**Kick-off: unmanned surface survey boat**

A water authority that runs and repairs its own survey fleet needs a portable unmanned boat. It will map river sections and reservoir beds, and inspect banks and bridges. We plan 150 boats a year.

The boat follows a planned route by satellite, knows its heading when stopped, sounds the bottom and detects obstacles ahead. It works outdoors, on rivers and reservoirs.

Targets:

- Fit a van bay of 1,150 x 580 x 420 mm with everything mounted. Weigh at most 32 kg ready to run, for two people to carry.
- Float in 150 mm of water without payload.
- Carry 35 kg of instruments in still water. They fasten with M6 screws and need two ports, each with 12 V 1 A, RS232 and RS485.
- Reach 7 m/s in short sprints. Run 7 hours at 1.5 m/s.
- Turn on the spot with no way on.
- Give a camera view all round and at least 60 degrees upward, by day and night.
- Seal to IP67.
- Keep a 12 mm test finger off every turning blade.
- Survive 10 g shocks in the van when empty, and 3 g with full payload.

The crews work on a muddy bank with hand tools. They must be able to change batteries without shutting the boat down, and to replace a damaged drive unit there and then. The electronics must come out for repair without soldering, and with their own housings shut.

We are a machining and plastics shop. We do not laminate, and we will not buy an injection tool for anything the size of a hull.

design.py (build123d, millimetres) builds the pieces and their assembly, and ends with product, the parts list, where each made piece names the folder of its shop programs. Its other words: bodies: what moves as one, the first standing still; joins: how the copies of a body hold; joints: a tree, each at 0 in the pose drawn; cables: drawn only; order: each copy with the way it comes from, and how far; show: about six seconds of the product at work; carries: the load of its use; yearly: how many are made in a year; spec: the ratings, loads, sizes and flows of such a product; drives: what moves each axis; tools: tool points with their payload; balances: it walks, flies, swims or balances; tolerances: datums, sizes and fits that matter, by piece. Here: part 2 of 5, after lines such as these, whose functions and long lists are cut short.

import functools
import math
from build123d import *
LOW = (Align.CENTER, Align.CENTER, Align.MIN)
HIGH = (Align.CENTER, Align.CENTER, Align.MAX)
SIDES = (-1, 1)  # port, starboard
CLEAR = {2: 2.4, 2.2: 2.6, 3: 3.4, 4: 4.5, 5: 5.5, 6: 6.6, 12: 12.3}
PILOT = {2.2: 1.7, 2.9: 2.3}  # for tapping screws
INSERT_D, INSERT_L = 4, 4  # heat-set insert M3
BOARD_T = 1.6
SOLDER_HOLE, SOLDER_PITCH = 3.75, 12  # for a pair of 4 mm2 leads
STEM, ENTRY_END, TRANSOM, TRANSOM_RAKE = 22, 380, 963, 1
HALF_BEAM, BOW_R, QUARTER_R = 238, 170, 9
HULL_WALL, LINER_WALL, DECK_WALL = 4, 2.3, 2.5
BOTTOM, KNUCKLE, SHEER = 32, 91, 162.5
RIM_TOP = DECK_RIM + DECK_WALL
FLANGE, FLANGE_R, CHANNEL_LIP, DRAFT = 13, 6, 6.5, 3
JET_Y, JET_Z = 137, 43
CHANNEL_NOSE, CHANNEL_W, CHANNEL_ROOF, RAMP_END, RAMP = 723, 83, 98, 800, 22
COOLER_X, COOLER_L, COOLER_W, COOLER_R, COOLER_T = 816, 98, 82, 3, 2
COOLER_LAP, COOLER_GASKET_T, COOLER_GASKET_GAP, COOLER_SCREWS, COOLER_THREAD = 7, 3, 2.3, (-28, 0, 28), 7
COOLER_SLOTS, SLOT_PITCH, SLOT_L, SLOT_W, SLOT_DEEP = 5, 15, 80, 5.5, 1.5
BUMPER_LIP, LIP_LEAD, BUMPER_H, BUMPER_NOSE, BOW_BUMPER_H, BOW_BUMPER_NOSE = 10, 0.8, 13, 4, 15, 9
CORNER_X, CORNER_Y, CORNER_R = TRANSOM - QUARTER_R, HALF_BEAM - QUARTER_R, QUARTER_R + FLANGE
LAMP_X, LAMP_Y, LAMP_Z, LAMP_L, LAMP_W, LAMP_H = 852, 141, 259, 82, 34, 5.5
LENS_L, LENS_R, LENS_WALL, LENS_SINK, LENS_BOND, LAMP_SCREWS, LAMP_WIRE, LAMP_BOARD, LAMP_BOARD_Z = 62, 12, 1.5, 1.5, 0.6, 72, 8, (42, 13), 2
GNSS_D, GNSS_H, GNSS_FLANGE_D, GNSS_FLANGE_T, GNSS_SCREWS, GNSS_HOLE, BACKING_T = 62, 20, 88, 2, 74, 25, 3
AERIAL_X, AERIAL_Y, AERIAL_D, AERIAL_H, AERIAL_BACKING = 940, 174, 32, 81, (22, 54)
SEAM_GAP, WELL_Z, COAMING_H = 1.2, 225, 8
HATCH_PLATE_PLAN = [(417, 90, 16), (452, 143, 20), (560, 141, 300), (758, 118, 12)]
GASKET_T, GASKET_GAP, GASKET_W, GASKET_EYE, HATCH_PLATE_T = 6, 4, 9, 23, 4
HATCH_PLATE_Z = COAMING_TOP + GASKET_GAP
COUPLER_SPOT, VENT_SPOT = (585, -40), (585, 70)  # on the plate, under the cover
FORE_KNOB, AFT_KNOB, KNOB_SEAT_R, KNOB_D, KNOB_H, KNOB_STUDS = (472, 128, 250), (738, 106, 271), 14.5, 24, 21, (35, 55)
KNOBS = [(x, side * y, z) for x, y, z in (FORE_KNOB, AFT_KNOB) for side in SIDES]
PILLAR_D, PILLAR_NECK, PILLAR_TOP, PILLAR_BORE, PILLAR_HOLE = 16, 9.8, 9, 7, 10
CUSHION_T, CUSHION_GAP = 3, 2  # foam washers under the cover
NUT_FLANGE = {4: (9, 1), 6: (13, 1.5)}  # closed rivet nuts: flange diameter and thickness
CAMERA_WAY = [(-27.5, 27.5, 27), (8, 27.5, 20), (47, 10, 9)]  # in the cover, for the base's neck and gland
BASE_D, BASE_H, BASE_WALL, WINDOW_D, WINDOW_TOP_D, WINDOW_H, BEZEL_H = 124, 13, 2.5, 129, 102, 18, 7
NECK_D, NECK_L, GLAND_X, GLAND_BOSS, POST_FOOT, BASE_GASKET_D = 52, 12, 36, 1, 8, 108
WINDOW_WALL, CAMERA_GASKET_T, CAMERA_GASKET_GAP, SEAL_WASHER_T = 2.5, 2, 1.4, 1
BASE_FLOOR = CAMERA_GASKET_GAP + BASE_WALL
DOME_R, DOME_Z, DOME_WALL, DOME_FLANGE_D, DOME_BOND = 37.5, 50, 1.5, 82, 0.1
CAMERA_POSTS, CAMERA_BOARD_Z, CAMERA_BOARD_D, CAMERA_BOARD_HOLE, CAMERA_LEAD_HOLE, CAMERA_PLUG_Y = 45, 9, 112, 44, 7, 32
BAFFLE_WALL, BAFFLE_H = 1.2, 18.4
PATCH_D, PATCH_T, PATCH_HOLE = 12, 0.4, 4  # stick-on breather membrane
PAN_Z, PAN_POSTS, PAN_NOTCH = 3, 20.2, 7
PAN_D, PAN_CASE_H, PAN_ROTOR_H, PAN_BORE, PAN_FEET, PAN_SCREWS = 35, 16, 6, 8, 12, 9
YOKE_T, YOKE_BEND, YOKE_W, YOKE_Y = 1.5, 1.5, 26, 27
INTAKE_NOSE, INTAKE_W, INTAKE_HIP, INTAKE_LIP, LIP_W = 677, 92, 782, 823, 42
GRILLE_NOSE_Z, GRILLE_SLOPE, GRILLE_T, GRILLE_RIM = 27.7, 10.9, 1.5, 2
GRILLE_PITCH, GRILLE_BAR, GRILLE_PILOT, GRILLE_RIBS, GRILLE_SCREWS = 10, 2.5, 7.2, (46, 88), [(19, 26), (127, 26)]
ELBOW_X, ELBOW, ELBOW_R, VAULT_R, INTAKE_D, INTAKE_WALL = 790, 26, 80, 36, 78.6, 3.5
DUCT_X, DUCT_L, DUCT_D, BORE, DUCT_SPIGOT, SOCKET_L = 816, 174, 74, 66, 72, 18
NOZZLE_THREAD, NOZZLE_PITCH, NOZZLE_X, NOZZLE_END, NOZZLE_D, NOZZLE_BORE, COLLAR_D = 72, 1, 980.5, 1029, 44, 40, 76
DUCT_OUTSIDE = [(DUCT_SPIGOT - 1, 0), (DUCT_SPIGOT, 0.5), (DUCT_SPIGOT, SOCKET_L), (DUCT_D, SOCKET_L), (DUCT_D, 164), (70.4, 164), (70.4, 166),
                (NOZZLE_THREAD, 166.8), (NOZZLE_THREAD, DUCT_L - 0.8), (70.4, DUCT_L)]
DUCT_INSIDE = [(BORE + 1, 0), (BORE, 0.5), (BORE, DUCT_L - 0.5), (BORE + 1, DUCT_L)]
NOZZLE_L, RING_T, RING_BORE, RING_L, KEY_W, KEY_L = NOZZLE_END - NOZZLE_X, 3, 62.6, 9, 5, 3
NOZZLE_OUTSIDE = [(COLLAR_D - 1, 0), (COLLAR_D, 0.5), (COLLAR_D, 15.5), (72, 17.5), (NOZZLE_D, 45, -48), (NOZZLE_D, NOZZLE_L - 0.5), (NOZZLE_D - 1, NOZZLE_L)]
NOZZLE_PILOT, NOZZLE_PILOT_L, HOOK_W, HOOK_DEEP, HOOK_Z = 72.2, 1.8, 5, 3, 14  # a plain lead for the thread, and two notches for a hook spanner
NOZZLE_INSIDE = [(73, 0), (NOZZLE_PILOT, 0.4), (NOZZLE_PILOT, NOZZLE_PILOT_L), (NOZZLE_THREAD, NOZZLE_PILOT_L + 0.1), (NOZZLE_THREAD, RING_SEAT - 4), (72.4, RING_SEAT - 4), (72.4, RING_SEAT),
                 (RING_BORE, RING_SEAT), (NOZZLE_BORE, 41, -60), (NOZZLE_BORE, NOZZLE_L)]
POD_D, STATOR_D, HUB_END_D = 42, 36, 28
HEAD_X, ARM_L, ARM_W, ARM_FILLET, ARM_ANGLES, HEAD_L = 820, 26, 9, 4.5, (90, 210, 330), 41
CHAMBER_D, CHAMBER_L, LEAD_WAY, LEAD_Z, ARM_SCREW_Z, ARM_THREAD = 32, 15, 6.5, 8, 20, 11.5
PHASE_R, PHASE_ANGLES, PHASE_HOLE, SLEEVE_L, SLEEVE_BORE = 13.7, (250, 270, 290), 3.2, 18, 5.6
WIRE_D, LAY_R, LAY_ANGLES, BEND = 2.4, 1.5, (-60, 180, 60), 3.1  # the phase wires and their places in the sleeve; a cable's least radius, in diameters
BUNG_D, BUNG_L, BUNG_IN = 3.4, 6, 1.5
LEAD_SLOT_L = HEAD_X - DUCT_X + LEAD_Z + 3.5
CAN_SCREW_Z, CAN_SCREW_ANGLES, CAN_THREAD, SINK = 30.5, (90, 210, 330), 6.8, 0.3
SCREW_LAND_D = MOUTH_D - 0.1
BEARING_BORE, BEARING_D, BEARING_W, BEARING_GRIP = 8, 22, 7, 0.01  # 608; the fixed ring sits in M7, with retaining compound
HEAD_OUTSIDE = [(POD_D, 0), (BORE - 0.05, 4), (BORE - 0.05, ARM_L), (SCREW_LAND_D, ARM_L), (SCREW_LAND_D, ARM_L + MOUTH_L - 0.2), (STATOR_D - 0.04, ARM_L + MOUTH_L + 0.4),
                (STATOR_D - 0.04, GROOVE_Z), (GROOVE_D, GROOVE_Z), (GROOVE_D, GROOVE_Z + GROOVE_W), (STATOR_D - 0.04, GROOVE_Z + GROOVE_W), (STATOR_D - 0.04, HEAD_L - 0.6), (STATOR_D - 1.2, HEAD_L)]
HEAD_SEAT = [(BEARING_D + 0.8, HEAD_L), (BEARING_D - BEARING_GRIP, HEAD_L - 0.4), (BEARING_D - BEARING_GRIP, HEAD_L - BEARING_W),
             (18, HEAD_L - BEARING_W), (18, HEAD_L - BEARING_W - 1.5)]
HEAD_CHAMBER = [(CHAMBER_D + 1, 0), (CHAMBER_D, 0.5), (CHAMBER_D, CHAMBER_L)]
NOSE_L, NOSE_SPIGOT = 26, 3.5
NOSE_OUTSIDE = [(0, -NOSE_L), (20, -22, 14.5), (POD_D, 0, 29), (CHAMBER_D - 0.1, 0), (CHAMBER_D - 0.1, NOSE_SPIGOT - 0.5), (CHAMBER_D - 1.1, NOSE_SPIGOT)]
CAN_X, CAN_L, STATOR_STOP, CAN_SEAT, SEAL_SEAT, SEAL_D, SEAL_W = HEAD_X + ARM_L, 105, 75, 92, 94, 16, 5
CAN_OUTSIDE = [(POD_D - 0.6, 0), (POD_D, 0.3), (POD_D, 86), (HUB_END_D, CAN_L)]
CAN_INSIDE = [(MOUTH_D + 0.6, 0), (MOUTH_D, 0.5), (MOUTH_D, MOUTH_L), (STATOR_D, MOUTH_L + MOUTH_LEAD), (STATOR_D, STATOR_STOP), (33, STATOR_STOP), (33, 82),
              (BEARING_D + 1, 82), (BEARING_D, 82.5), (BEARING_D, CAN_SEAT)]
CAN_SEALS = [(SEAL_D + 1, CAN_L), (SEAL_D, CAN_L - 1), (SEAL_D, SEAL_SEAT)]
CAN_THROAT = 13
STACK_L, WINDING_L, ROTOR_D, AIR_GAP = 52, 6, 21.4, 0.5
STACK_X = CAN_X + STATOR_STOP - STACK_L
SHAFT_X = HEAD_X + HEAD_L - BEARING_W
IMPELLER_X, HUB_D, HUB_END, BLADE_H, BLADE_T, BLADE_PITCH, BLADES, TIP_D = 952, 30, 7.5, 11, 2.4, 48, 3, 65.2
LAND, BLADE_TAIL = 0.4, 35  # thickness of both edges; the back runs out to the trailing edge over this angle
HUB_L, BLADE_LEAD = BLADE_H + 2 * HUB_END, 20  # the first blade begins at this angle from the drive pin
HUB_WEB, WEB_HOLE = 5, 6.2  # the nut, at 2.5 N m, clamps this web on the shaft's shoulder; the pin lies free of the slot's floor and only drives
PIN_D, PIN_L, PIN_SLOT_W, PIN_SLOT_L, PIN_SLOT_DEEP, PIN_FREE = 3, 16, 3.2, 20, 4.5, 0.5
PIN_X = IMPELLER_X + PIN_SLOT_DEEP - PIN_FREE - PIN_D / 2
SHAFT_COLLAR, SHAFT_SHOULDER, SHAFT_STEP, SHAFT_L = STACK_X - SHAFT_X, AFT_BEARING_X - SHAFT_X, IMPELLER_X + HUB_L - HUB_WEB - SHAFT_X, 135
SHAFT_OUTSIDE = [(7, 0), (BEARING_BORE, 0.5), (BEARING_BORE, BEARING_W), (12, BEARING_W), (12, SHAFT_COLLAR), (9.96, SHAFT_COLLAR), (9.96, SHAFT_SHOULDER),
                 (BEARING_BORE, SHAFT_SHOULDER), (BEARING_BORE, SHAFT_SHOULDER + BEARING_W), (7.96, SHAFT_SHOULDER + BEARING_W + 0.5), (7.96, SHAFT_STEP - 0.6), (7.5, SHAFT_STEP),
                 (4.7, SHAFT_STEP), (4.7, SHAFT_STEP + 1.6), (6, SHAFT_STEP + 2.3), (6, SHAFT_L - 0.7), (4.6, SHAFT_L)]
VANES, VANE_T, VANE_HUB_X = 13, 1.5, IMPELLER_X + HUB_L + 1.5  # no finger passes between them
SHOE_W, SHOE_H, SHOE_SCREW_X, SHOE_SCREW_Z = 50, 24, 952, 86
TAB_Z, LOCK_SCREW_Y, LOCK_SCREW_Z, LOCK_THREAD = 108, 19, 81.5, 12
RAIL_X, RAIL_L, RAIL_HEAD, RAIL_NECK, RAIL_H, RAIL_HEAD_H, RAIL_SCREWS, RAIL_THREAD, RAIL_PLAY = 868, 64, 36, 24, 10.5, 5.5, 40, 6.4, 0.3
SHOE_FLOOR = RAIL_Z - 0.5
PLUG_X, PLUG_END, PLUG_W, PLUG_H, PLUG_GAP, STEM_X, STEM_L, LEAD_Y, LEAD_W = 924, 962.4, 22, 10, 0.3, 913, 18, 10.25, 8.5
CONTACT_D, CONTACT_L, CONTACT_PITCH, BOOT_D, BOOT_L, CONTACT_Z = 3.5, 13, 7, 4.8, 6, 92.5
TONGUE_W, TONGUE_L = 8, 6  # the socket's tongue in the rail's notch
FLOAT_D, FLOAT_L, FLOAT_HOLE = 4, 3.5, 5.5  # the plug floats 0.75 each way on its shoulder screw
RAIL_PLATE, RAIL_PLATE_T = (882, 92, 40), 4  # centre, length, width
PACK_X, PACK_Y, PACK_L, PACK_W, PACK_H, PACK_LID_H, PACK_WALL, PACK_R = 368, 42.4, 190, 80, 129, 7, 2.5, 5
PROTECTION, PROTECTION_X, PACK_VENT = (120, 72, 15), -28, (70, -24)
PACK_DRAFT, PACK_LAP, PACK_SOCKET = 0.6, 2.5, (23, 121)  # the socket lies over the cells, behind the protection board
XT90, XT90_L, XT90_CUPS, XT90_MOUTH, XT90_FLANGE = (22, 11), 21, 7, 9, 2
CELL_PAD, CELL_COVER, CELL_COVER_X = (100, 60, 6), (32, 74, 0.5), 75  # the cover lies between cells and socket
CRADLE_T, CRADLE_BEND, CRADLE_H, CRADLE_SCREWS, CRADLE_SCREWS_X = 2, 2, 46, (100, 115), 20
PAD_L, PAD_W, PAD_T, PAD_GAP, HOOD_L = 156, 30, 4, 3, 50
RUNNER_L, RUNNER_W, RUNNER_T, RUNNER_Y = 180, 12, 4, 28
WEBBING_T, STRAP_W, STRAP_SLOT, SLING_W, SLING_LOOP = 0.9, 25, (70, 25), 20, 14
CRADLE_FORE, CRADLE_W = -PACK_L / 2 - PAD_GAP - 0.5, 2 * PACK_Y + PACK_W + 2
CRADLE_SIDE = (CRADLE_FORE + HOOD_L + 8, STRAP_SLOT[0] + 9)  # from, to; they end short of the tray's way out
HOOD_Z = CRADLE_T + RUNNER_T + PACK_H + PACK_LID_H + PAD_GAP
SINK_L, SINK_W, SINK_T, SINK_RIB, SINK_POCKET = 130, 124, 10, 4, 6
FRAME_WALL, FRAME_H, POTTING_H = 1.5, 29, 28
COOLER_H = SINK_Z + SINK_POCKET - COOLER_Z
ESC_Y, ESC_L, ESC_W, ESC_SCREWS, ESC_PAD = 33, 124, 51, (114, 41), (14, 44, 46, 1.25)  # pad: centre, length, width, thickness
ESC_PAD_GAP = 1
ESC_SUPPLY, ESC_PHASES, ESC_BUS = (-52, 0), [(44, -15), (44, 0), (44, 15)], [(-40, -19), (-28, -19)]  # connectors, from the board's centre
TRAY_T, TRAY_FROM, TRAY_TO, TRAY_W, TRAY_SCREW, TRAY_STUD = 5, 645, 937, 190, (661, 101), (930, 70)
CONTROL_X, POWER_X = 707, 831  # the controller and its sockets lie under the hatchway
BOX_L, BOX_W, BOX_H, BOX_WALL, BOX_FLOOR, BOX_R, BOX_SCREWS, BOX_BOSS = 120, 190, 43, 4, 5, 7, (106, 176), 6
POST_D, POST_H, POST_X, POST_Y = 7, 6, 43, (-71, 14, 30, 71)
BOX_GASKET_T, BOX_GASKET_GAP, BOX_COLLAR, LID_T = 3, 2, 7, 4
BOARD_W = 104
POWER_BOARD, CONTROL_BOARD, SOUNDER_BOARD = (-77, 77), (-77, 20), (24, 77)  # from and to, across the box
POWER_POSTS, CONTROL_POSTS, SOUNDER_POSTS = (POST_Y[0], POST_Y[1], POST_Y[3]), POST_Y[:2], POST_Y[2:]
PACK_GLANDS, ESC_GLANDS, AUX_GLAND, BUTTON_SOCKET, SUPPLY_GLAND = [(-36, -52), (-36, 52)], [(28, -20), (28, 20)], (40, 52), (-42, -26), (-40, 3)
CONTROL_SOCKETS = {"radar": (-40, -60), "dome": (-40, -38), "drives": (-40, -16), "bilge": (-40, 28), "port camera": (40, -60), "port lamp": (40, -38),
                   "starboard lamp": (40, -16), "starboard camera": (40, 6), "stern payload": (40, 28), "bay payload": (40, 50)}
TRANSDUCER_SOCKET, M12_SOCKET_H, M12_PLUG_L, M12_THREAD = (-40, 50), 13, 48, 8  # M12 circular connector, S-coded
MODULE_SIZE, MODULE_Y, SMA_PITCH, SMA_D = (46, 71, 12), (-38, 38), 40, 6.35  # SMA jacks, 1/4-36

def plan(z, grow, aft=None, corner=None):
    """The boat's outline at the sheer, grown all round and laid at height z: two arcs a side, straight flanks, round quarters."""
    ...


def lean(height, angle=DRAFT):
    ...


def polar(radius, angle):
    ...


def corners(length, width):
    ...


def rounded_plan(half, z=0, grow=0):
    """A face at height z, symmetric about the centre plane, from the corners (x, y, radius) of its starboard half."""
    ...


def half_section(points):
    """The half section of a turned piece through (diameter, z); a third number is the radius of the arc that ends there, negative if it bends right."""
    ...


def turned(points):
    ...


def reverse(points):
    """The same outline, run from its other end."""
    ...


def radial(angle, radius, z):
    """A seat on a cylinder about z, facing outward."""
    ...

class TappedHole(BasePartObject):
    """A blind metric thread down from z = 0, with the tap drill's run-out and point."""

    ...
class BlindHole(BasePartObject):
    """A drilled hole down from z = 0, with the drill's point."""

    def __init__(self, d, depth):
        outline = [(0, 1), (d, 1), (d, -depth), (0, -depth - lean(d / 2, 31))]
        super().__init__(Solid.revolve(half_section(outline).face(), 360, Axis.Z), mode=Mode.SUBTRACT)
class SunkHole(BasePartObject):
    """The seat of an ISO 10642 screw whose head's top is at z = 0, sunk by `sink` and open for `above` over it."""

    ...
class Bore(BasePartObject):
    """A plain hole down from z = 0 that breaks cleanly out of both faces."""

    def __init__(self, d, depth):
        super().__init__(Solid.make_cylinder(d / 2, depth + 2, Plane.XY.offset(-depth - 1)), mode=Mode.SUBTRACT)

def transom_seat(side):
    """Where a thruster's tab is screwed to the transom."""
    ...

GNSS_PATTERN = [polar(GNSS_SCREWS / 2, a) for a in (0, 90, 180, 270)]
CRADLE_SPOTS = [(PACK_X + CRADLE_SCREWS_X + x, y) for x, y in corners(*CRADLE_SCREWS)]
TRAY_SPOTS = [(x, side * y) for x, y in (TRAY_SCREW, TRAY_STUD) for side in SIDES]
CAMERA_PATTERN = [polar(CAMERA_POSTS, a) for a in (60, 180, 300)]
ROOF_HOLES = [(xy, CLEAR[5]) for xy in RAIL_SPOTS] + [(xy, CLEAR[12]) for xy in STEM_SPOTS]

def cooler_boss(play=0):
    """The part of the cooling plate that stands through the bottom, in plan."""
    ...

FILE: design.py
def make_hatch_plate():
    """The dry lid under the cover."""
    with BuildPart() as plate:
        extrude(rounded_plan(HATCH_PLATE_PLAN), HATCH_PLATE_T, dir=(0, 0, 1))
        with Locations(*[(x, y, HATCH_PLATE_T) for x, y, z in KNOBS]):
            Bore(PILLAR_HOLE, HATCH_PLATE_T)
        with Locations((*COUPLER_SPOT, HATCH_PLATE_T), (*VENT_SPOT, HATCH_PLATE_T)):
            Bore(CLEAR[12], HATCH_PLATE_T)
    return plate.part


def make_hatch_gasket():
    """A narrow rim of soft foam on the coaming, with an eye round each nut."""
    spots = [(x, y) for x, y, z in KNOBS]
    with BuildPart() as gasket:
        with BuildSketch():
            add(rounded_plan(HATCH_PLATE_PLAN))
            add(rounded_plan(HATCH_PLATE_PLAN, grow=-GASKET_W), mode=Mode.SUBTRACT)
            with Locations(*spots):
                Circle(GASKET_EYE / 2)
            with Locations(*spots):
                Circle(NUT_FLANGE[6][0] / 2, mode=Mode.SUBTRACT)
        extrude(amount=GASKET_T)
    return gasket.part


PILLAR_FOOT = WELL_Z + NUT_FLANGE[6][1]


def pillar_outside(seat_z):
    low, high, top = HATCH_PLATE_Z + HATCH_PLATE_T - PILLAR_FOOT, seat_z - DECK_WALL - CUSHION_GAP - PILLAR_FOOT, seat_z - PILLAR_FOOT
    return [(PILLAR_NECK - 0.6, 0), (PILLAR_NECK, 0.3), (PILLAR_NECK, low), (PILLAR_D, low), (PILLAR_D, high), (PILLAR_TOP, high), (PILLAR_TOP, top - 0.3), (PILLAR_TOP - 0.6, top)]


def pillar(seat_z):
    """Bonded into the plate; the cover lifts off it. It stops on the rivet nut, so that a knob can't crush the gasket."""
    with BuildPart() as post:
        revolve(half_section([(PILLAR_BORE, 0), *pillar_outside(seat_z), (PILLAR_BORE, seat_z - PILLAR_FOOT)]), Axis.Z)
    return post.part


def make_fore_pillar():
    return pillar(FORE_KNOB[2])


def make_aft_pillar():
    return pillar(AFT_KNOB[2])


# ================================================================ bumpers
def bumper_section(height, nose, plane=Plane.XY):
    """The D section that clips over the flanges; x runs outward from their edge."""
    with BuildSketch(plane) as section:
        with Locations(((nose - BUMPER_LIP) / 2, 0)):
            Rectangle(nose + BUMPER_LIP, height)
        fillet(section.vertices().group_by(Axis.X)[-1], height / 2 - 1)
        groove = [(0, (RIM_TOP - SHEER) / 2), (FLANGE_R - FLANGE, (RIM_TOP - SHEER) / 2), (-BUMPER_LIP, (RIM_TOP - SHEER) / 2 + LIP_LEAD)]
        Polygon(*groove, *((x, -y) for x, y in groove[::-1]), align=None, mode=Mode.SUBTRACT)
    return section.sketch


def bow_line(z=0):
    return Wire(plan(z, FLANGE).edges().filter_by_position(Axis.X, -1, ENTRY_END))


def make_bow_bumper():
    with BuildPart() as bumper:
        sweep(bumper_section(BOW_BUMPER_H, BOW_BUMPER_NOSE, Plane.YZ.offset(ENTRY_END).shift_origin((ENTRY_END, HALF_BEAM + FLANGE, 0))), bow_line())
    return bumper.part


def bumper_strip(length):
    with BuildPart() as strip:
        extrude(bumper_section(BUMPER_H, BUMPER_NOSE), length)
    return strip.part


def make_side_bumper():
    return bumper_strip(CORNER_X - ENTRY_END)


def make_stern_bumper():
    return bumper_strip(2 * CORNER_Y)


def make_bumper_corner():
    with BuildPart() as corner:
        revolve(bumper_section(BUMPER_H, BUMPER_NOSE, Plane.XZ.shift_origin((CORNER_R, 0, 0))), Axis.Z, 90)
    return corner.part


# ================================================================ thruster
def intake_plan(inset=0):
    """The horseshoe of the intake's mouth, with x = 0 at its nose."""
    half, hip, lip = INTAKE_W / 2, INTAKE_HIP - INTAKE_NOSE, INTAKE_LIP - INTAKE_NOSE
    with BuildSketch() as mouth:
        with BuildLine():
            ThreePointArc((half, half), (0, 0), (half, -half))
            FilletPolyline((half, -half), (hip, -half), (lip, -LIP_W / 2), (lip, LIP_W / 2), (hip, half), (half, half), radius=(20, 10, 10, 20))
        make_face()
        if inset:
            offset(amount=-inset)
    return mouth.sketch


GRILLE_PLACE = Location((INTAKE_NOSE, 0, GRILLE_NOSE_Z), (0, GRILLE_SLOPE, 0))
GRILLE_SPOTS = [(x, side * y) for x, y in GRILLE_SCREWS for side in SIDES]
GRILLE_SCREW_SEATS = [GRILLE_PLACE * Pos(x, y) * Rot(180, 0, 0) for x, y in GRILLE_SPOTS]
SHOE_SCREW_SPOTS = [HEAD_X + ARM_SCREW_Z, SHOE_SCREW_X]


INTAKE_SCREW_SEATS = [radial(a, INTAKE_D / 2 - SINK, SOCKET_L / 2) for a in (0, 180)]
JET = Plane((0, 0, JET_Z), x_dir=(0, 1, 0), z_dir=(1, 0, 0))  # on a thruster's axis: z aft, y up


def vault(radius):
    """The arch that leads the water from the grille up to the duct, open below."""
    side, height = polar(radius, 2)
    with BuildPart() as arch:
        with BuildLine(Plane.XZ) as way:
            FilletPolyline((DUCT_X - 2, JET_Z), (ELBOW_X, JET_Z), (ELBOW_X - 150, JET_Z - lean(150, ELBOW)), radius=ELBOW_R)
        with BuildSketch(JET.offset(DUCT_X - 2)):
            with BuildLine():
                ThreePointArc((side, height), (0, radius), (-side, height))
                Polyline((-side, height), (-side - lean(60, 2), height - 60), (side + lean(60, 2), height - 60), (side, height))
            make_face()
        sweep(path=way.line)
    return arch.part


def scoop(wall):
    """The flat skirt that lies under the hull and the vault above it; with wall, the room inside them."""
    with BuildPart() as reach:
        for rise in (0, 85):
            with BuildSketch(Plane(Pos(0, 0, rise) * GRILLE_PLACE)):
                add(intake_plan(wall + lean(rise, 1)))
        loft(ruled=True)
    with BuildPart() as body:
        with BuildSketch(Plane.YZ.offset(INTAKE_NOSE - 10)):
            roof = BOTTOM - 0.5 - 0.8 * wall
            Polygon((-50, -10), (50, -10), (50, roof - 0.9), (0, roof), (-50, roof - 0.9), align=None)
        extrude(amount=170)
        add(vault(VAULT_R - wall))
        add(reach.part, mode=Mode.INTERSECT)
    return body.part


def intake_outside():
    front, (x, y) = ELBOW_X - DUCT_X, GRILLE_SCREWS[0]
    with BuildPart() as body:
        add(scoop(0))
        add(JET.offset(DUCT_X) * turned([(0, front), (BORE, front), (BORE + 6.6, front + 9), (BORE + 7, -4), (INTAKE_D, 0), (INTAKE_D, SOCKET_L), (0, SOCKET_L)]))
        with BuildSketch(Plane(GRILLE_PLACE).offset(3)):  # ridge over the front screws
            with Locations((x, 0)):
                Ellipse(5.5, y + 4.5)
        extrude(amount=6.5)
        with Locations(*[JET.offset(DUCT_X).location * seat for seat in INTAKE_SCREW_SEATS]):
            SunkHole(3, 6, 1)
    return body.part


def intake_mouth():
    """The hollow that opens downward, with the grille's seat."""
    with BuildPart() as room:
        add(scoop(INTAKE_WALL))
        with Locations(*[seat.position for seat in GRILLE_SCREW_SEATS]):  # bosses
            Cone(2.6, 3.6, 44, mode=Mode.SUBTRACT)
        with BuildSketch(JET.offset(DUCT_X - 2.5)):  # the socket's wall
            Circle(INTAKE_D / 2 - 0.5)
        extrude(amount=SOCKET_L, mode=Mode.SUBTRACT)
        with BuildSketch(Plane(GRILLE_PLACE)):
            add(intake_plan(GRILLE_RIM - 0.4))
        extrude(amount=GRILLE_T / math.cos(math.radians(GRILLE_SLOPE)), dir=(0, 0, 1))
    return room.part


def intake_throat():
    """The hollow that opens aft: bore, socket for the duct, and the notch for the phase wires."""
    front, socket = ELBOW_X - DUCT_X + 8, DUCT_SPIGOT + 0.2
    with BuildPart() as room:
        add(JET.offset(DUCT_X) * turned([(0, front), (BORE - 0.4, front), (BORE, 0), (socket, 0), (socket + 0.4, SOCKET_L), (0, SOCKET_L)]))
        with BuildSketch(Plane.XY.offset(JET_Z + 25)):
            SlotArc(Edge.make_line((HEAD_X + LEAD_Z, 0), (DUCT_X + SOCKET_L + 5, 0)), LEAD_WAY + 1)
        extrude(amount=20)
    return room.part


def make_intake():
    with BuildPart() as intake:
        add(intake_outside())
        add([intake_mouth(), intake_throat()], mode=Mode.SUBTRACT)
        with Locations(*GRILLE_SCREW_SEATS):
            BlindHole(PILOT[2.2], GRILLE_PILOT)
    return intake.part


def shoe_section():
    """Saddle, T slot and two wire grooves, seen along the thruster's axis."""
    top, floor = CHANNEL_ROOF - 0.5 - JET_Z, SHOE_FLOOR - JET_Z
    with BuildSketch() as section:
        with Locations((0, top)):
            RectangleRounded(SHOE_W, SHOE_H, 1, align=(Align.CENTER, Align.MAX))
        Circle(DUCT_D / 2, mode=Mode.SUBTRACT)
        with Locations((0, floor)):
            Rectangle(RAIL_HEAD + 2 * RAIL_PLAY, RAIL_HEAD_H + 0.5 + RAIL_PLAY, align=(Align.CENTER, Align.MIN), mode=Mode.SUBTRACT)
            Rectangle(RAIL_NECK + 2 * RAIL_PLAY, 20, align=(Align.CENTER, Align.MIN), mode=Mode.SUBTRACT)
        with Locations(*[(side * LEAD_Y, floor) for side in SIDES]):
            RectangleRounded(LEAD_W, 10, 1.5, mode=Mode.SUBTRACT)
    return section.sketch


LOCK_PLACE = transom_seat(0) * Pos(0, 0, NUT_FLANGE[4][1])
LOCK_SPOTS = [(TAB_Z - LOCK_SCREW_Z, side * LOCK_SCREW_Y) for side in SIDES]


def make_thruster_shoe():
    """Carries the duct and slides onto the hull's rail; its aft end is cut to the transom's rake."""
    with BuildPart() as shoe:
        extrude(JET.offset(DUCT_X + SOCKET_L) * shoe_section(), DUCT_L, dir=(1, 0, 0))
        split(bisect_by=Plane(LOCK_PLACE), keep=Keep.BOTTOM)
        with Locations(*[(x, 0, SHOE_SCREW_Z) for x in SHOE_SCREW_SPOTS]):
            SunkHole(4, 10, 2, SHOE_FLOOR - SHOE_SCREW_Z)
        with Locations(*[LOCK_PLACE * Pos(x, y) for x, y in LOCK_SPOTS]):
            TappedHole(4, LOCK_THREAD)
    return shoe.part


def make_lock_plate():
    """Screwed to the shoe's end; it backs the plug, and one screw in the transom holds the whole thruster."""
    drop = TAB_Z - LOCK_SCREW_Z
    with BuildPart() as plate:
        with BuildSketch():
            with BuildLine():
                FilletPolyline((-12, 0), (drop - 11, -SHOE_W / 2), (drop + 5, -SHOE_W / 2), (drop + 5, SHOE_W / 2), (drop - 11, SHOE_W / 2), radius=(10, 6, 2, 2, 6), close=True)
            make_face()
            with Locations((TAB_Z - JET_Z, 0)):
                Circle(DUCT_D / 2 + 1, mode=Mode.SUBTRACT)
            with Locations((0, 0), *LOCK_SPOTS):
                Circle(CLEAR[4] / 2, mode=Mode.SUBTRACT)
            with Locations((TAB_Z - CONTACT_Z, 0)):
                Circle(FLOAT_HOLE / 2, mode=Mode.SUBTRACT)
        extrude(amount=BACKING_T)
    return plate.part


def make_grille():
    with BuildSketch() as field:
        add(intake_plan(GRILLE_RIM + 3))
        with GridLocations(1, GRILLE_PITCH, 1, 7):
            Rectangle(400, GRILLE_BAR, mode=Mode.SUBTRACT)
        with Locations(*[(x, 0) for x in GRILLE_RIBS]):
            Rectangle(3.5, INTAKE_W, mode=Mode.SUBTRACT)
        with Locations(*GRILLE_SPOTS):
            Circle(5, mode=Mode.SUBTRACT)
    with BuildPart() as grille:
        with BuildSketch():
            add(intake_plan(GRILLE_RIM))
            add([slot for slot in field.faces() if slot.area > 40], mode=Mode.SUBTRACT)
            with Locations(*GRILLE_SPOTS):
                Circle(CLEAR[2.2] / 2, mode=Mode.SUBTRACT)
        extrude(amount=GRILLE_T)
    return grille.part


ARM_SCREW_SEATS = [radial(a, DUCT_D / 2 - SINK, HEAD_X - DUCT_X + ARM_SCREW_Z) for a in ARM_ANGLES[1:]]


def make_duct():
    with BuildPart() as duct:
        revolve(half_section(DUCT_OUTSIDE + reverse(DUCT_INSIDE)), Axis.Z)
        with Locations(*ARM_SCREW_SEATS):
            SunkHole(4, 5, 1)
        with Locations(*INTAKE_SCREW_SEATS):
            Bore(3, 7)
        for z, d in ((SHOE_SCREW_SPOTS[0], CLEAR[4]), (SHOE_SCREW_X, 4)):
            with Locations(radial(ARM_ANGLES[0], DUCT_D / 2, z - DUCT_X)):
                Bore(d, 5)
        with Locations((0, BORE / 2, 0)):  # open slot under the intake: the pod slides in and out with its wires and plug on
            Box(LEAD_WAY, 10, LEAD_SLOT_L, align=LOW, mode=Mode.SUBTRACT)
        with Locations((0, 0, DUCT_L)):  # notches for the vane ring's keys
            Box(DUCT_D + 2, KEY_W, KEY_L, align=HIGH, mode=Mode.SUBTRACT)
    return duct.part


def hook_notches():
    with BuildSketch() as notches:
        with PolarLocations(COLLAR_D / 2 - HOOK_DEEP + 5, 2, 90):
            RectangleRounded(10, HOOK_W, 1.6)
    return notches.sketch


def make_nozzle():
    """Screwed on with marine grease; a hook spanner takes it off on the bank, and the vane ring then lifts out."""
    with BuildPart() as nozzle:
        revolve(half_section(NOZZLE_OUTSIDE + reverse(NOZZLE_INSIDE)), Axis.Z)
        extrude(Pos(0, 0, HOOK_Z) * hook_notches(), 10, mode=Mode.SUBTRACT)
    return nozzle.part


def make_vane_ring():
    """Takes the swirl out of the jet; it is keyed to the duct, and the nozzle clamps its flange."""
    front = VANE_HUB_X - DUCT_X - DUCT_L
    with BuildPart() as ring:
        revolve(half_section([(BORE - 2.2, -RING_L), (BORE - 0.5, -RING_L), (BORE - 0.5, 0), (70, 0), (70, RING_T), (RING_BORE, RING_T), (RING_BORE, 4 - RING_L)]), Axis.Z)
        with PolarLocations(BORE / 2 + 0.5, 2):
            Box(2.6, KEY_W - 0.5, KEY_L - 0.5, align=HIGH)
        revolve(half_section([(16, front), (HUB_END_D, front), (HUB_END_D, 2), (5, 28, 50), (0, 28), (0, 8), (16, 4)]), Axis.Z)
        for k in range(VANES):
            with BuildSketch(Plane.XZ.rotated((0, 0, 360 * k / VANES))):
                Polygon((10, front), (BORE / 2 - 0.9, front + 3), (BORE / 2 - 0.9, 1), (24, 12), (10, 12), align=None)
            extrude(amount=VANE_T / 2, both=True)
    return ring.part


def arm_outline():
    """The motor head seen along the shaft: its body and three arms."""
    with BuildSketch() as outline:
        Circle(POD_D / 2)
        with PolarLocations(BORE / 2, len(ARM_ANGLES), ARM_ANGLES[0]):
            Rectangle(30, ARM_W)
        fillet([v for v in outline.vertices() if abs(math.hypot(v.X, v.Y) - POD_D / 2) < 0.01 and min(abs(Vector(v).cross(Vector(*polar(1, a))).Z) for a in ARM_ANGLES) < ARM_W], ARM_FILLET)
    return outline.sketch


def make_motor_head():
    """Carries the pod in the duct, the thrust bearing, and the potted chamber where the phases leave."""
    with BuildPart() as head:
        revolve(half_section([*HEAD_OUTSIDE, *HEAD_SEAT, (0, HEAD_SEAT[-1][1]), (0, CHAMBER_L), *reverse(HEAD_CHAMBER)]), Axis.Z)
        with BuildSketch():
            Circle(DUCT_D / 2)
            add(arm_outline(), mode=Mode.SUBTRACT)
        extrude(amount=ARM_L, mode=Mode.SUBTRACT)
        with Locations(*[(*polar(PHASE_R, a), HEAD_L) for a in PHASE_ANGLES]):
            Bore(PHASE_HOLE, HEAD_L - CHAMBER_L)
        with Locations(radial(ARM_ANGLES[0], BORE / 2, LEAD_Z)):
            Bore(LEAD_WAY, (BORE - CHAMBER_D) / 2)
        with Locations(*[radial(a, BORE / 2, ARM_SCREW_Z) for a in ARM_ANGLES]):
            TappedHole(4, ARM_THREAD)
        with Locations(*[radial(a, SCREW_LAND_D / 2, CAN_SCREW_Z) for a in CAN_SCREW_ANGLES]):
            TappedHole(3, CAN_THREAD)
    return head.part


def head_way(angle, place, height):
    """A phase wire's corners, in the motor head's frame: from the winding into the chamber, and up the sleeve to that height."""
    (x, y), (dz, dx) = polar(PHASE_R, angle), polar(LAY_R, place)
    return [(x, y, STACK_X - WINDING_L - HEAD_X), (x, y, LEAD_Z + dz), *[(dx, 12, LEAD_Z + dz)] * (abs(x - dx) > 0.1), (dx, height, LEAD_Z + dz)]


def make_motor_potting():
    """Poured nose up, on the three wire bungs and with the sleeve's mouth taped. It seals the can, and buries the joints of the winding's leads to the plug's tails."""
    mouth = DUCT_SPIGOT / 2 - 1
    with BuildPart() as resin:
        with BuildSketch(Plane.XY.offset(CHAMBER_L)):
            Circle(CHAMBER_D / 2)
        extrude(amount=NOSE_SPIGOT + 0.2 - CHAMBER_L)
        with Locations(*[(*polar(PHASE_R, a), CHAMBER_L) for a in PHASE_ANGLES]):
            Cylinder(PHASE_HOLE / 2, BUNG_IN, align=LOW)
        with Locations(radial(ARM_ANGLES[0], 0, LEAD_Z)):
            Cylinder(LEAD_WAY / 2, DUCT_SPIGOT / 2 - SLEEVE_L, align=LOW)
            Cylinder(SLEEVE_BORE / 2, mouth, align=LOW)
        for angle, place in zip(PHASE_ANGLES, LAY_ANGLES):
            route = head_way(angle, place, mouth + 1)
            with BuildLine() as way:
                FilletPolyline(*route, radius=BEND * WIRE_D)
            with BuildSketch(Plane(route[0])):
                Circle(WIRE_D / 2)
            sweep(path=way.line, mode=Mode.SUBTRACT)
    return resin.part


def make_nose_cone():
    with BuildPart() as cone:
        revolve(half_section([*NOSE_OUTSIDE, (0, NOSE_SPIGOT)]), Axis.Z)
    return cone.part


CAN_SCREW_SEATS = [radial(a, POD_D / 2 - SINK, CAN_SCREW_Z - ARM_L) for a in CAN_SCREW_ANGLES]


def make_motor_can():
    with BuildPart() as can:
        revolve(half_section([*CAN_OUTSIDE, *CAN_SEALS, (CAN_THROAT, SEAL_SEAT), (CAN_THROAT, CAN_SEAT), *reverse(CAN_INSIDE)]), Axis.Z)
        with Locations(*CAN_SCREW_SEATS):
            SunkHole(3, 4, 1)
    return can.part


def make_motor_shaft():
    with BuildPart() as shaft:
        revolve(half_section([(0, 0), *SHAFT_OUTSIDE, (0, SHAFT_L)]), Axis.Z)
        with Locations(radial(0, BEARING_BORE / 2, PIN_X - SHAFT_X)):
            Bore(PIN_D, BEARING_BORE)
    return shaft.part


HUB_OUTSIDE = [(HUB_END_D, 0), (HUB_END_D, HUB_END), (HUB_D, HUB_END), (HUB_D, HUB_END + BLADE_H), (HUB_END_D, HUB_END + BLADE_H), (HUB_END_D, HUB_L)]
HUB_INSIDE = [(BEARING_BORE + 0.8, 0), (BEARING_BORE, 0.4), (BEARING_BORE, HUB_L - HUB_WEB), (WEB_HOLE, HUB_L - HUB_WEB), (WEB_HOLE, HUB_L)]
BLADE_SPAN = 360 * (BLADE_H - LAND) / BLADE_PITCH
TAIL_PITCH = BLADE_PITCH + 360 * (BLADE_T - LAND) / BLADE_TAIL


def helical(hand, pitch, start, angle, top, thickness, grow=0):
    """A blade's breadth, swept from the angle start, where its aft face is at z = top."""
    with BuildPart() as band:
        with BuildSketch(Plane.XZ):
            with Locations(((HUB_D + TIP_D) / 4 - 0.5, top - thickness / 2)):
                Rectangle((TIP_D - HUB_D) / 2 + 1 + 2 * grow, thickness)
        sweep(path=Edge.make_helix(pitch, pitch * angle / 360, HUB_D / 2, lefthand=hand < 0), is_frenet=True)
    return band.part.rotate(Axis.Z, hand * start)

def impeller(hand):
    """Three blades whose driving face is a true helix from edge to edge; both edges are thinned from the back. hand is 1 for a right-hand screw."""
    tail = 2 * BLADE_TAIL
    with BuildPart() as blade:
        add(helical(hand, BLADE_PITCH, 0, BLADE_SPAN, HUB_END + LAND, BLADE_T))
        split(bisect_by=Plane.XY.offset(HUB_END))
        add(helical(hand, TAIL_PITCH, BLADE_SPAN - tail, tail + 5, HUB_END + BLADE_H - LAND - TAIL_PITCH * tail / 360, 2 * BLADE_T, 1), mode=Mode.SUBTRACT)
    with BuildPart() as rotor:
        revolve(half_section(HUB_OUTSIDE + reverse(HUB_INSIDE)), Axis.Z)
        with PolarLocations(0, BLADES, BLADE_LEAD):
            add(blade.part)
        with BuildSketch():
            SlotOverall(PIN_SLOT_L, PIN_SLOT_W)
        extrude(amount=PIN_SLOT_DEEP, mode=Mode.SUBTRACT)
    return rotor.part


def make_port_impeller():
    return impeller(-1)


def make_starboard_impeller():
    return impeller(1)


def rail_head():
    with BuildSketch() as outline:
        Rectangle(RAIL_L, RAIL_HEAD)
        chamfer(outline.vertices().group_by(Axis.X)[-1], 2)
    return outline.sketch


def make_thruster_rail():
    """The T rail in the channel's roof; its threads are blind, so that no water climbs them."""
    with BuildPart() as rail:
        extrude(rail_head(), RAIL_HEAD_H)
        Box(RAIL_L, RAIL_NECK, RAIL_H, align=LOW)
        with Locations(*[(a * RAIL_SCREWS / 2, 0, RAIL_H) for a in SIDES]):
            TappedHole(5, RAIL_THREAD)
        with BuildSketch():  # sets the socket in line, and keeps it from turning
            with Locations((RAIL_L / 2, 0)):
                SlotOverall(2 * TONGUE_L, TONGUE_W)
        extrude(amount=RAIL_H, mode=Mode.SUBTRACT)
    return rail.part


def make_rail_backing():
    centre, length, width = RAIL_PLATE
    with BuildPart() as plate:
        with BuildSketch():
            RectangleRounded(length, width, 6)
            for (x, y), d in ROOF_HOLES:
                if y > 0:
                    with Locations((x - centre, 0)):
                        Circle(d / 2, mode=Mode.SUBTRACT)
        extrude(amount=RAIL_PLATE_T)
    return plate.part


# ================================================================ cooling plate and electronics
ESC_SPOTS = [(x, side * ESC_Y + y) for side in SIDES for x, y in corners(*ESC_SCREWS)]


def make_cooling_plate():
    """Goes in from below, so that the water presses it onto its gasket."""
    with BuildPart() as plate:
        with BuildSketch():
            RectangleRounded(COOLER_L, COOLER_W, COOLER_R)
        extrude(amount=COOLER_T)
        extrude(cooler_boss(), COOLER_H)
        chamfer(plate.edges().group_by(Axis.Z)[-1], 0.4)
        with BuildSketch():
            with GridLocations(1, SLOT_PITCH, 1, COOLER_SLOTS):
                SlotOverall(SLOT_L, SLOT_W)
        extrude(amount=SLOT_DEEP, mode=Mode.SUBTRACT)
        with Locations(*[(x, 0, COOLER_H) for x in COOLER_SCREWS]):
            TappedHole(4, COOLER_THREAD)
    return plate.part


def make_cooler_gasket():
    """Solid rubber of 40 Shore A, bedded in sealant on both faces. Its squeeze is 0.7, and 0.3 to 1.1 with sheet, hull, boss and pocket all at their limits."""
    with BuildPart() as gasket:
        with BuildSketch():
            RectangleRounded(COOLER_L, COOLER_W, COOLER_R)
            add(cooler_boss(0.5), mode=Mode.SUBTRACT)
        extrude(amount=COOLER_GASKET_T)
    return gasket.part


def make_heat_sink():
    """Carries both speed controllers. It seats on the cooling plate's boss, with heat paste, and clamps the hull between the two."""
    with BuildPart() as sink:
        Box(SINK_L, SINK_W, SINK_T, align=LOW)
        extrude(cooler_boss(0.3), SINK_POCKET, mode=Mode.SUBTRACT)
        with Locations(*[(x, y, SINK_T) for x, y in ESC_SPOTS]):
            Cylinder(POST_D / 2, SINK_RIB, align=LOW)
        with Locations(*[(ESC_PAD[0], side * ESC_Y, SINK_T) for side in SIDES]):
            Box(*ESC_PAD[1:3], SINK_RIB - ESC_PAD_GAP, align=LOW)
        with Locations(*[(x, y, SINK_T + SINK_RIB) for x, y in ESC_SPOTS]):
            TappedHole(3, 5.5)
        with Locations(*[(x, 0, SINK_T) for x in COOLER_SCREWS]):
            Bore(CLEAR[4], SINK_T)
    return sink.part


def frame_plan(grow=0):
    with BuildSketch() as outline:
        RectangleRounded(ESC_L + 1.4 + 2 * grow, ESC_W + 1.4 + 2 * grow, 2 + grow)
    return outline.sketch


def make_potting_frame():
    """Bonded to the heat sink round one speed controller."""
    with BuildPart() as dam:
        extrude(frame_plan(FRAME_WALL), FRAME_H)
        extrude(frame_plan(), FRAME_H, mode=Mode.SUBTRACT)
    return dam.part


def make_potting():
    """Poured over the wired and tested board, terminals and all; z = 0 is the heat sink's floor."""
    with BuildPart() as resin:
        extrude(frame_plan(), POTTING_H)
        with Locations((0, 0, SINK_RIB)):
            Box(ESC_L, ESC_W, BOARD_T, align=LOW, mode=Mode.SUBTRACT)
        with Locations(*corners(*ESC_SCREWS)):
            Cylinder(POST_D / 2, SINK_RIB, align=LOW, mode=Mode.SUBTRACT)
            Cylinder(2.75, SINK_RIB + BOARD_T + 3, align=LOW, mode=Mode.SUBTRACT)
        with Locations((ESC_PAD[0], 0)):
            Box(*ESC_PAD[1:3], SINK_RIB, align=LOW, mode=Mode.SUBTRACT)
        for spots, d in (([ESC_SUPPLY], 9), (ESC_PHASES, 3.6), (ESC_BUS, 4)):  # the leads
            with Locations(*[(x, y, SINK_RIB + BOARD_T) for x, y in spots]):
                Cylinder(d / 2, POTTING_H, align=LOW, mode=Mode.SUBTRACT)
    return resin.part


def bare_board(outline, holes):
    with BuildPart() as board:
        with BuildSketch():
            add(outline)
            for at, d in holes:
                with Locations(at):
                    Circle(d / 2, mode=Mode.SUBTRACT)
        extrude(amount=BOARD_T)
    return board.part


def board_outline(x0, x1, y0, y1):
    with BuildSketch() as outline:
        with Locations(((x0 + x1) / 2, (y0 + y1) / 2)):
            RectangleRounded(x1 - x0, y1 - y0, 2)
    return outline.sketch


def post_spots(rows):
    return [(a * POST_X, y) for a in SIDES for y in rows]


def box_board(span, rows, leads=()):
    eyes = [((x + a * SOLDER_PITCH / 2, y), SOLDER_HOLE) for x, y in leads for a in SIDES]
    return bare_board(board_outline(-BOARD_W / 2, BOARD_W / 2, *span), [(at, 3.2) for at in post_spots(rows)] + eyes)


def make_speed_controller():
    eyes = [((ESC_SUPPLY[0], ESC_SUPPLY[1] + a * SOLDER_PITCH / 2), SOLDER_HOLE) for a in SIDES]
    return bare_board(board_outline(-ESC_L / 2, ESC_L / 2, -ESC_W / 2, ESC_W / 2), [(at, 3.2) for at in corners(*ESC_SCREWS)] + eyes)


def make_power_board():
    return box_board(POWER_BOARD, POWER_POSTS, PACK_GLANDS + ESC_GLANDS)


def make_control_board():
    return box_board(CONTROL_BOARD, CONTROL_POSTS)


def make_sounder_board():
    return box_board(SOUNDER_BOARD, SOUNDER_POSTS)


def box_room():
    """The inside of an electronics box in plan, round its four corner bosses."""
    with BuildSketch() as room:
        Rectangle(BOX_L - 2 * BOX_WALL, BOX_W - 2 * BOX_WALL)
        with Locations(*corners(BOX_SCREWS[0] + 2 * BOX_BOSS, BOX_SCREWS[1] + 2 * BOX_BOSS)):
            RectangleRounded(4 * BOX_BOSS, 4 * BOX_BOSS, BOX_BOSS - 2, mode=Mode.SUBTRACT)
        fillet([v for v in room.vertices() if abs(v.X) > BOX_L / 2 - BOX_WALL - 0.1 or abs(v.Y) > BOX_W / 2 - BOX_WALL - 0.1], 4.5)
    return room.sketch


def make_electronics_box():
    """One holds the power board, the other the controller. The lid seats on four collars, which set the gasket's squeeze."""
    with BuildPart() as box:
        with BuildSketch():
            RectangleRounded(BOX_L, BOX_W, BOX_R)
        extrude(amount=BOX_H)
        extrude(Pos(0, 0, BOX_FLOOR) * box_room(), BOX_H, mode=Mode.SUBTRACT)
        with Locations(*[(x, y, BOX_FLOOR) for x, y in post_spots(POST_Y)]):
            Cylinder(POST_D / 2, POST_H, align=LOW)
        with Locations(*[(x, y, BOX_FLOOR + POST_H) for x, y in post_spots(POST_Y)]):
            TappedHole(3, 5.5)
        with Locations(*[(x, y, BOX_H) for x, y in corners(*BOX_SCREWS)]):
            Cylinder(BOX_COLLAR / 2, BOX_GASKET_GAP, align=LOW)
        with Locations(*[seat for x, y in corners(*BOX_SCREWS) for seat in (Location((x, y, BOX_H + BOX_GASKET_GAP)), Location((x, y, 0), (180, 0, 0)))]):
            TappedHole(4, 9.5)
    return box.part


def lid_outline(hole=CLEAR[4]):
    with BuildSketch() as outline:
        RectangleRounded(BOX_L, BOX_W, BOX_R)
        with Locations(*corners(*BOX_SCREWS)):
            Circle(hole / 2, mode=Mode.SUBTRACT)
    return outline.sketch


def make_box_gasket():
    with BuildPart() as gasket:
        with BuildSketch():
            add(lid_outline(BOX_COLLAR + 0.2))
            add(box_room(), mode=Mode.SUBTRACT)
        extrude(amount=BOX_GASKET_T)
    return gasket.part


POWER_LID_HOLES = [(at, 16) for at in PACK_GLANDS + ESC_GLANDS] + [(AUX_GLAND, 12), (BUTTON_SOCKET, 12)]
CONTROL_LID_HOLES = [(at, 12) for at in (SUPPLY_GLAND, *CONTROL_SOCKETS.values())] + [(TRANSDUCER_SOCKET, 16)]
SMA_SPOTS = [(0, y + a * SMA_PITCH / 2) for y in MODULE_Y for a in SIDES]


def lid(holes):
    with BuildPart() as plate:
        extrude(lid_outline(), LID_T)
        for at, d in holes:
            with Locations((*at, LID_T)):
                Bore(d, LID_T)
    return plate.part


def make_power_lid():
    return lid(POWER_LID_HOLES)


def make_controller_lid():
    return lid(CONTROL_LID_HOLES + [(at, CLEAR[6]) for at in SMA_SPOTS])


TRAY_BOX_SPOTS = [(centre + x, y) for centre in (POWER_X, CONTROL_X) for x, y in corners(*BOX_SCREWS)]


def make_tray():
    """A sled: it goes in through the hatch with both boxes, its forks slide under two studs, and two screws hold its ears. No lead passes through it."""
    half, (ear_x, ear_y), (stud_x, stud_y), end = TRAY_W / 2, TRAY_SCREW, TRAY_STUD, POWER_X + BOX_L / 2
    outline = [(TRAY_FROM, ear_y + 6, 5), (ear_x + 12, ear_y + 6, 5), (ear_x + 24, half, 5), (end, half, 5), (end + 16, stud_y + 12, 5), (TRAY_TO, stud_y + 12, 3)]
    with BuildPart() as tray:
        with BuildSketch():
            add(rounded_plan(outline))
            with Locations((TRAY_TO, 0)):  # the phase leads rise between the forks
                RectangleRounded(2 * (TRAY_TO - end), 2 * (stud_y - 12), 6, mode=Mode.SUBTRACT)
            with Locations(*[(TRAY_TO, side * stud_y) for side in SIDES]):
                SlotOverall(2 * (TRAY_TO - stud_x) + 5.6, 5.6, mode=Mode.SUBTRACT)
            with Locations(*TRAY_SPOTS[:2]):
                Circle(CLEAR[4] / 2, mode=Mode.SUBTRACT)
        extrude(amount=TRAY_T)
        with Locations(*[Location((x, y, 0), (180, 0, 0)) for x, y in TRAY_BOX_SPOTS]):
            SunkHole(4, TRAY_T + 1, 1)
    return tray.part


# ================================================================ battery
def flange_section(start, height, thickness, bend):
    """An upright flange whose bend begins at x = start on a floor that lies on y = 0."""
    with BuildSketch() as section:
        with Locations((start, thickness + bend)):
            Circle(thickness + bend)
            Circle(bend, mode=Mode.SUBTRACT)
            Rectangle(20, 20, align=(Align.MIN, Align.MAX), mode=Mode.INTERSECT)
        with Locations((start + bend, thickness + bend)):
            Rectangle(thickness, height - thickness - bend, align=(Align.MIN, Align.MIN))
    return section.sketch


def make_battery_cradle():
    """A compartment that is open aft: the packs slide in under its hood, and a strap round their aft ends holds them there."""
    start, across, (side_from, side_to), outer = CRADLE_FORE + CRADLE_BEND, CRADLE_W / 2 - CRADLE_BEND, CRADLE_SIDE, CRADLE_T + CRADLE_BEND
    with BuildPart() as cradle:
        with Locations((start, 0)):
            Box(PACK_L / 2 - start, 2 * across, CRADLE_T, align=(Align.MIN, Align.CENTER, Align.MIN))
        with BuildSketch(Plane.XZ):  # fore wall and hood
            with Locations((CRADLE_FORE - CRADLE_T, 0)):
                RectangleRounded(4 * HOOD_L, HOOD_Z + CRADLE_T, outer, align=(Align.MIN, Align.MIN))
            with Locations((CRADLE_FORE, CRADLE_T)):
                RectangleRounded(4 * HOOD_L, HOOD_Z - CRADLE_T, CRADLE_BEND, align=(Align.MIN, Align.MIN), mode=Mode.SUBTRACT)
            split(bisect_by=Plane.YZ.offset(CRADLE_FORE + HOOD_L), keep=Keep.BOTTOM)
        extrude(amount=PAD_L / 2, both=True)
        for turn in (0, 180):
            extrude(Pos((side_from + side_to) / 2, 0) * Rot(0, 0, turn) * (Plane.YZ * flange_section(across, CRADLE_H, CRADLE_T, CRADLE_BEND)), (side_to - side_from) / 2, both=True)
        with BuildSketch(Plane.XZ):
            with Locations(STRAP_SLOT):
                SlotCenterToCenter(STRAP_W, 4, rotation=90)
        extrude(amount=CRADLE_W, both=True, mode=Mode.SUBTRACT)
        with Locations(*[(x - PACK_X, y, CRADLE_T) for x, y in CRADLE_SPOTS]):
            Bore(CLEAR[4], CRADLE_T)
    return cradle.part


def make_battery_runner():
    """Each pack slides on two; a fifth stands on edge between the packs."""
    with BuildPart() as runner:
        with BuildSketch():
            Rectangle(RUNNER_L, RUNNER_W)
        extrude(amount=RUNNER_T)
    return runner.part


def make_cell_pad():
    """Squeezed between the case and each end and the top of the cell block."""
    with BuildPart() as pad:
        with BuildSketch():
            RectangleRounded(*CELL_PAD[:2], 4)
        extrude(amount=CELL_PAD[2])
    return pad.part


def make_battery_pad():
    with BuildPart() as pad:
        with BuildSketch():
            RectangleRounded(PAD_W, PAD_L, 4)
        extrude(amount=PAD_T)
    return pad.part


PACK_FLARE = lean(PACK_H, PACK_DRAFT)
PACK_SOCKET_SEAT = Location((PACK_L / 2 + lean(PACK_SOCKET[1], PACK_DRAFT), *PACK_SOCKET), (0, 90 + PACK_DRAFT, 0))


def pack_plan(z, grow):
    with BuildSketch(Plane.XY.offset(z)) as outline:
        RectangleRounded(PACK_L + 2 * grow, PACK_W + 2 * grow, PACK_R + grow)
    return outline.sketch


def pack_room():
    with BuildPart() as room:
        extrude(pack_plan(PACK_WALL, -PACK_WALL), PACK_H + PACK_LID_H, taper=-PACK_DRAFT)
    return room.part


def pack_window():
    with BuildPart() as window:
        with BuildSketch(Plane.YZ.offset(PACK_L / 2 - 2 * PACK_WALL)):
            with Locations(PACK_SOCKET):
                Rectangle(XT90[0] + 0.2, XT90[1] + 0.2)
        extrude(amount=50, taper=-1)
    return window.part


def make_pack_case():
    with BuildPart() as case:
        extrude(pack_plan(0, 0), PACK_H, taper=-PACK_DRAFT)
        fillet(case.edges().group_by(Axis.Z)[0], 1.5)
        extrude(pack_plan(PACK_H, PACK_FLARE - PACK_WALL / 2 - 0.05), PACK_LAP - 0.2)
        add([pack_room(), pack_window()], mode=Mode.SUBTRACT)
    return case.part


def pack_lid_room():
    with BuildPart() as room:
        extrude(pack_plan(0, PACK_FLARE - PACK_WALL), PACK_LID_H - PACK_WALL, taper=1)
        extrude(pack_plan(0, PACK_FLARE - PACK_WALL / 2 + 0.05), PACK_LAP)
        with Locations(PACK_VENT):  # under a membrane that breathes, and lifts off if a cell gasses
            Cone(PATCH_HOLE / 2 + 0.1, PATCH_HOLE / 2, PACK_LID_H, align=LOW)
    return room.part


def make_pack_lid():
    """Solvent-welded to the case at a lap joint."""
    with BuildPart() as cap:
        extrude(pack_plan(0, PACK_FLARE), PACK_LID_H, taper=1)
        fillet(cap.edges().group_by(Axis.Z)[-1], 2)
        add(pack_lid_room(), mode=Mode.SUBTRACT)
    return cap.part


# ================================================================ deck fittings
def antenna_ring(outside, hole, screw, thickness):
    with BuildPart() as ring:
        with BuildSketch():
            Circle(outside / 2)
            Circle(hole / 2, mode=Mode.SUBTRACT)
            with Locations(*GNSS_PATTERN):
                Circle(screw / 2, mode=Mode.SUBTRACT)
        extrude(amount=thickness)
    return ring.part


def make_antenna_flange():
    return antenna_ring(GNSS_FLANGE_D, CLEAR[12], CLEAR[3], GNSS_FLANGE_T)


def make_antenna_backing():
    """Tapped, and bonded under the deck."""
    return antenna_ring(GNSS_FLANGE_D - 4, 44, 3, BACKING_T)


def make_aerial_backing():
    """Bonded under the stern step, where it spreads a knock on the aerial."""
    with BuildPart() as plate:
        with BuildSketch():
            RectangleRounded(*AERIAL_BACKING, 5)
            Circle(CLEAR[12] / 2, mode=Mode.SUBTRACT)
        extrude(amount=BACKING_T)
    return plate.part


STUD_L = 13
STUD_OUTSIDE = [(4.6, -STUD_L), (6, 0.7 - STUD_L), (6, -2.4), (4.7, -1.7), (4.7, 0), (20, 0), (20, 1.5), (19, 2), (9, 2), (9, 5), (11.5, 17), (11.5, 19), (10.5, 19.5)]


def make_deck_stud():
    with BuildPart() as stud:
        revolve(half_section([(0, -STUD_L), *STUD_OUTSIDE, (0, STUD_OUTSIDE[-1][1])]), Axis.Z)
    return stud.part


def make_lamp_base():
    """The lead's bare end comes up through it to the board. The lens stands in a moat of clear sealant, which also takes the stub of its gate."""
    with BuildPart() as base:
        with BuildSketch():
            RectangleRounded(LAMP_L, LAMP_W, 4)
        extrude(amount=LAMP_H)
        chamfer(base.edges().group_by(Axis.Z)[-1], 0.8)
        with BuildSketch(Plane.XY.offset(LAMP_H - LENS_SINK)):
            Ellipse(LENS_L / 2 + LENS_BOND, LENS_R + LENS_BOND)
        extrude(amount=LENS_SINK, mode=Mode.SUBTRACT)
        with BuildSketch(Plane.XY.offset(LAMP_BOARD_Z)):
            RectangleRounded(LAMP_BOARD[0] + 0.6, LAMP_BOARD[1] + 0.6, 2.3)
        extrude(amount=LAMP_H, mode=Mode.SUBTRACT)
        with Locations((0, 0, LAMP_H)):
            Bore(LAMP_WIRE, LAMP_H)
        with Locations(*[Location((a * LAMP_SCREWS / 2, 0, 0), (180, 0, 0)) for a in SIDES]):
            Cylinder(INSERT_D / 2, INSERT_L + 0.5, align=HIGH, mode=Mode.SUBTRACT)
    return base.part


def lens_body(wall):
    with BuildPart() as body:
        Sphere(LENS_R - wall, arc_size1=0, align=LOW)
        scale(by=((LENS_L / 2 - wall) / (LENS_R - wall), 1, 1))
    return body.part


def make_lamp_lens():
    with BuildPart() as lens:
        add(lens_body(0))
        add(lens_body(LENS_WALL), mode=Mode.SUBTRACT)
    return lens.part


def make_lamp_board():
    return bare_board(board_outline(-LAMP_BOARD[0] / 2, LAMP_BOARD[0] / 2, -LAMP_BOARD[1] / 2, LAMP_BOARD[1] / 2), [])


# ================================================================ dome camera
PAN_FEET_SPOTS = [polar(PAN_FEET, a) for a in (60, 180, 300)]
PAN_SCREW_SPOTS = [polar(PAN_SCREWS, a) for a in (30, 150, 270)]
PAN_POST_SPOTS = [polar(PAN_POSTS, a) for a in (0, 120, 240)]
NECK_BORE = NECK_D - 2 * BASE_WALL


def make_camera_base():
    """A closed cup, sealed with paint. The gimbal's leads turn in its neck; the dome lead comes in by a gland, and it breathes through a membrane."""
    land, lip, under = BASE_H - CAMERA_GASKET_GAP, WINDOW_D - 2 * WINDOW_WALL - 0.6, CAMERA_GASKET_GAP
    with BuildPart() as base:
        revolve(half_section([(PATCH_HOLE, -NECK_L), (NECK_D, -NECK_L), (NECK_D, under), (BASE_D, under), (WINDOW_D, land), (lip, land), (lip, BASE_H), (lip - 2.3, BASE_H + 1.5), (lip - 4.3, BASE_H + 1.5),
                              (BASE_D - 6, BASE_FLOOR), (NECK_BORE, BASE_FLOOR), (NECK_BORE, BASE_WALL - NECK_L), (PATCH_HOLE, BASE_WALL - NECK_L)]), Axis.Z)
        with Locations(*CAMERA_PATTERN):  # their feet set the squeeze of the gasket under the base
            Cylinder(POST_FOOT / 2, CAMERA_BOARD_Z, align=LOW)
        with Locations(*[(x, y, CAMERA_BOARD_Z) for x, y in CAMERA_PATTERN]):
            Bore(CLEAR[3], CAMERA_BOARD_Z)
        with Locations(*[(x, y, PAN_Z - YOKE_T) for x, y in PAN_POST_SPOTS]):
            Cylinder(3.8, PAN_Z - YOKE_T + NECK_L - 1, align=HIGH)
            BlindHole(PILOT[2.2], 7)
        with Locations((GLAND_X, 0, BASE_FLOOR)):
            Cylinder(9, BASE_FLOOR + GLAND_BOSS, align=HIGH)
            Bore(CLEAR[12], BASE_FLOOR + GLAND_BOSS)
    return base.part


def make_base_gasket():
    """Between base and hatch cover, round the three screws."""
    with BuildPart() as gasket:
        with BuildSketch():
            Circle(BASE_GASKET_D / 2)
            add(rounded_plan(CAMERA_WAY), mode=Mode.SUBTRACT)
            with Locations(*CAMERA_PATTERN):
                Circle(POST_FOOT / 2 + 0.3, mode=Mode.SUBTRACT)
        extrude(amount=CAMERA_GASKET_T)
    return gasket.part


def make_pan_plate():
    """Carries the pan motor over the neck, so that no screw of it passes through the base."""
    with BuildPart() as plate:
        with BuildSketch():
            Circle(NECK_BORE / 2 - 0.4)
            with Locations((0, NECK_BORE / 2)):  # way for the gimbal's leads
                RectangleRounded(PAN_NOTCH, NECK_BORE - PAN_D, 1, mode=Mode.SUBTRACT)
            for spots, d in (([(0, 0)], PAN_BORE), (PAN_FEET_SPOTS, CLEAR[2]), (PAN_POST_SPOTS, CLEAR[2.2])):
                with Locations(*spots):
                    Circle(d / 2, mode=Mode.SUBTRACT)
        extrude(amount=YOKE_T)
    return plate.part


def make_light_baffle():
    """Stands on the board inside the night lamps, and keeps their light out of the dome."""
    with BuildPart() as baffle:
        Cylinder(DOME_FLANGE_D / 2, BAFFLE_H, align=LOW)
        Hole(DOME_FLANGE_D / 2 - BAFFLE_WALL)
    return baffle.part
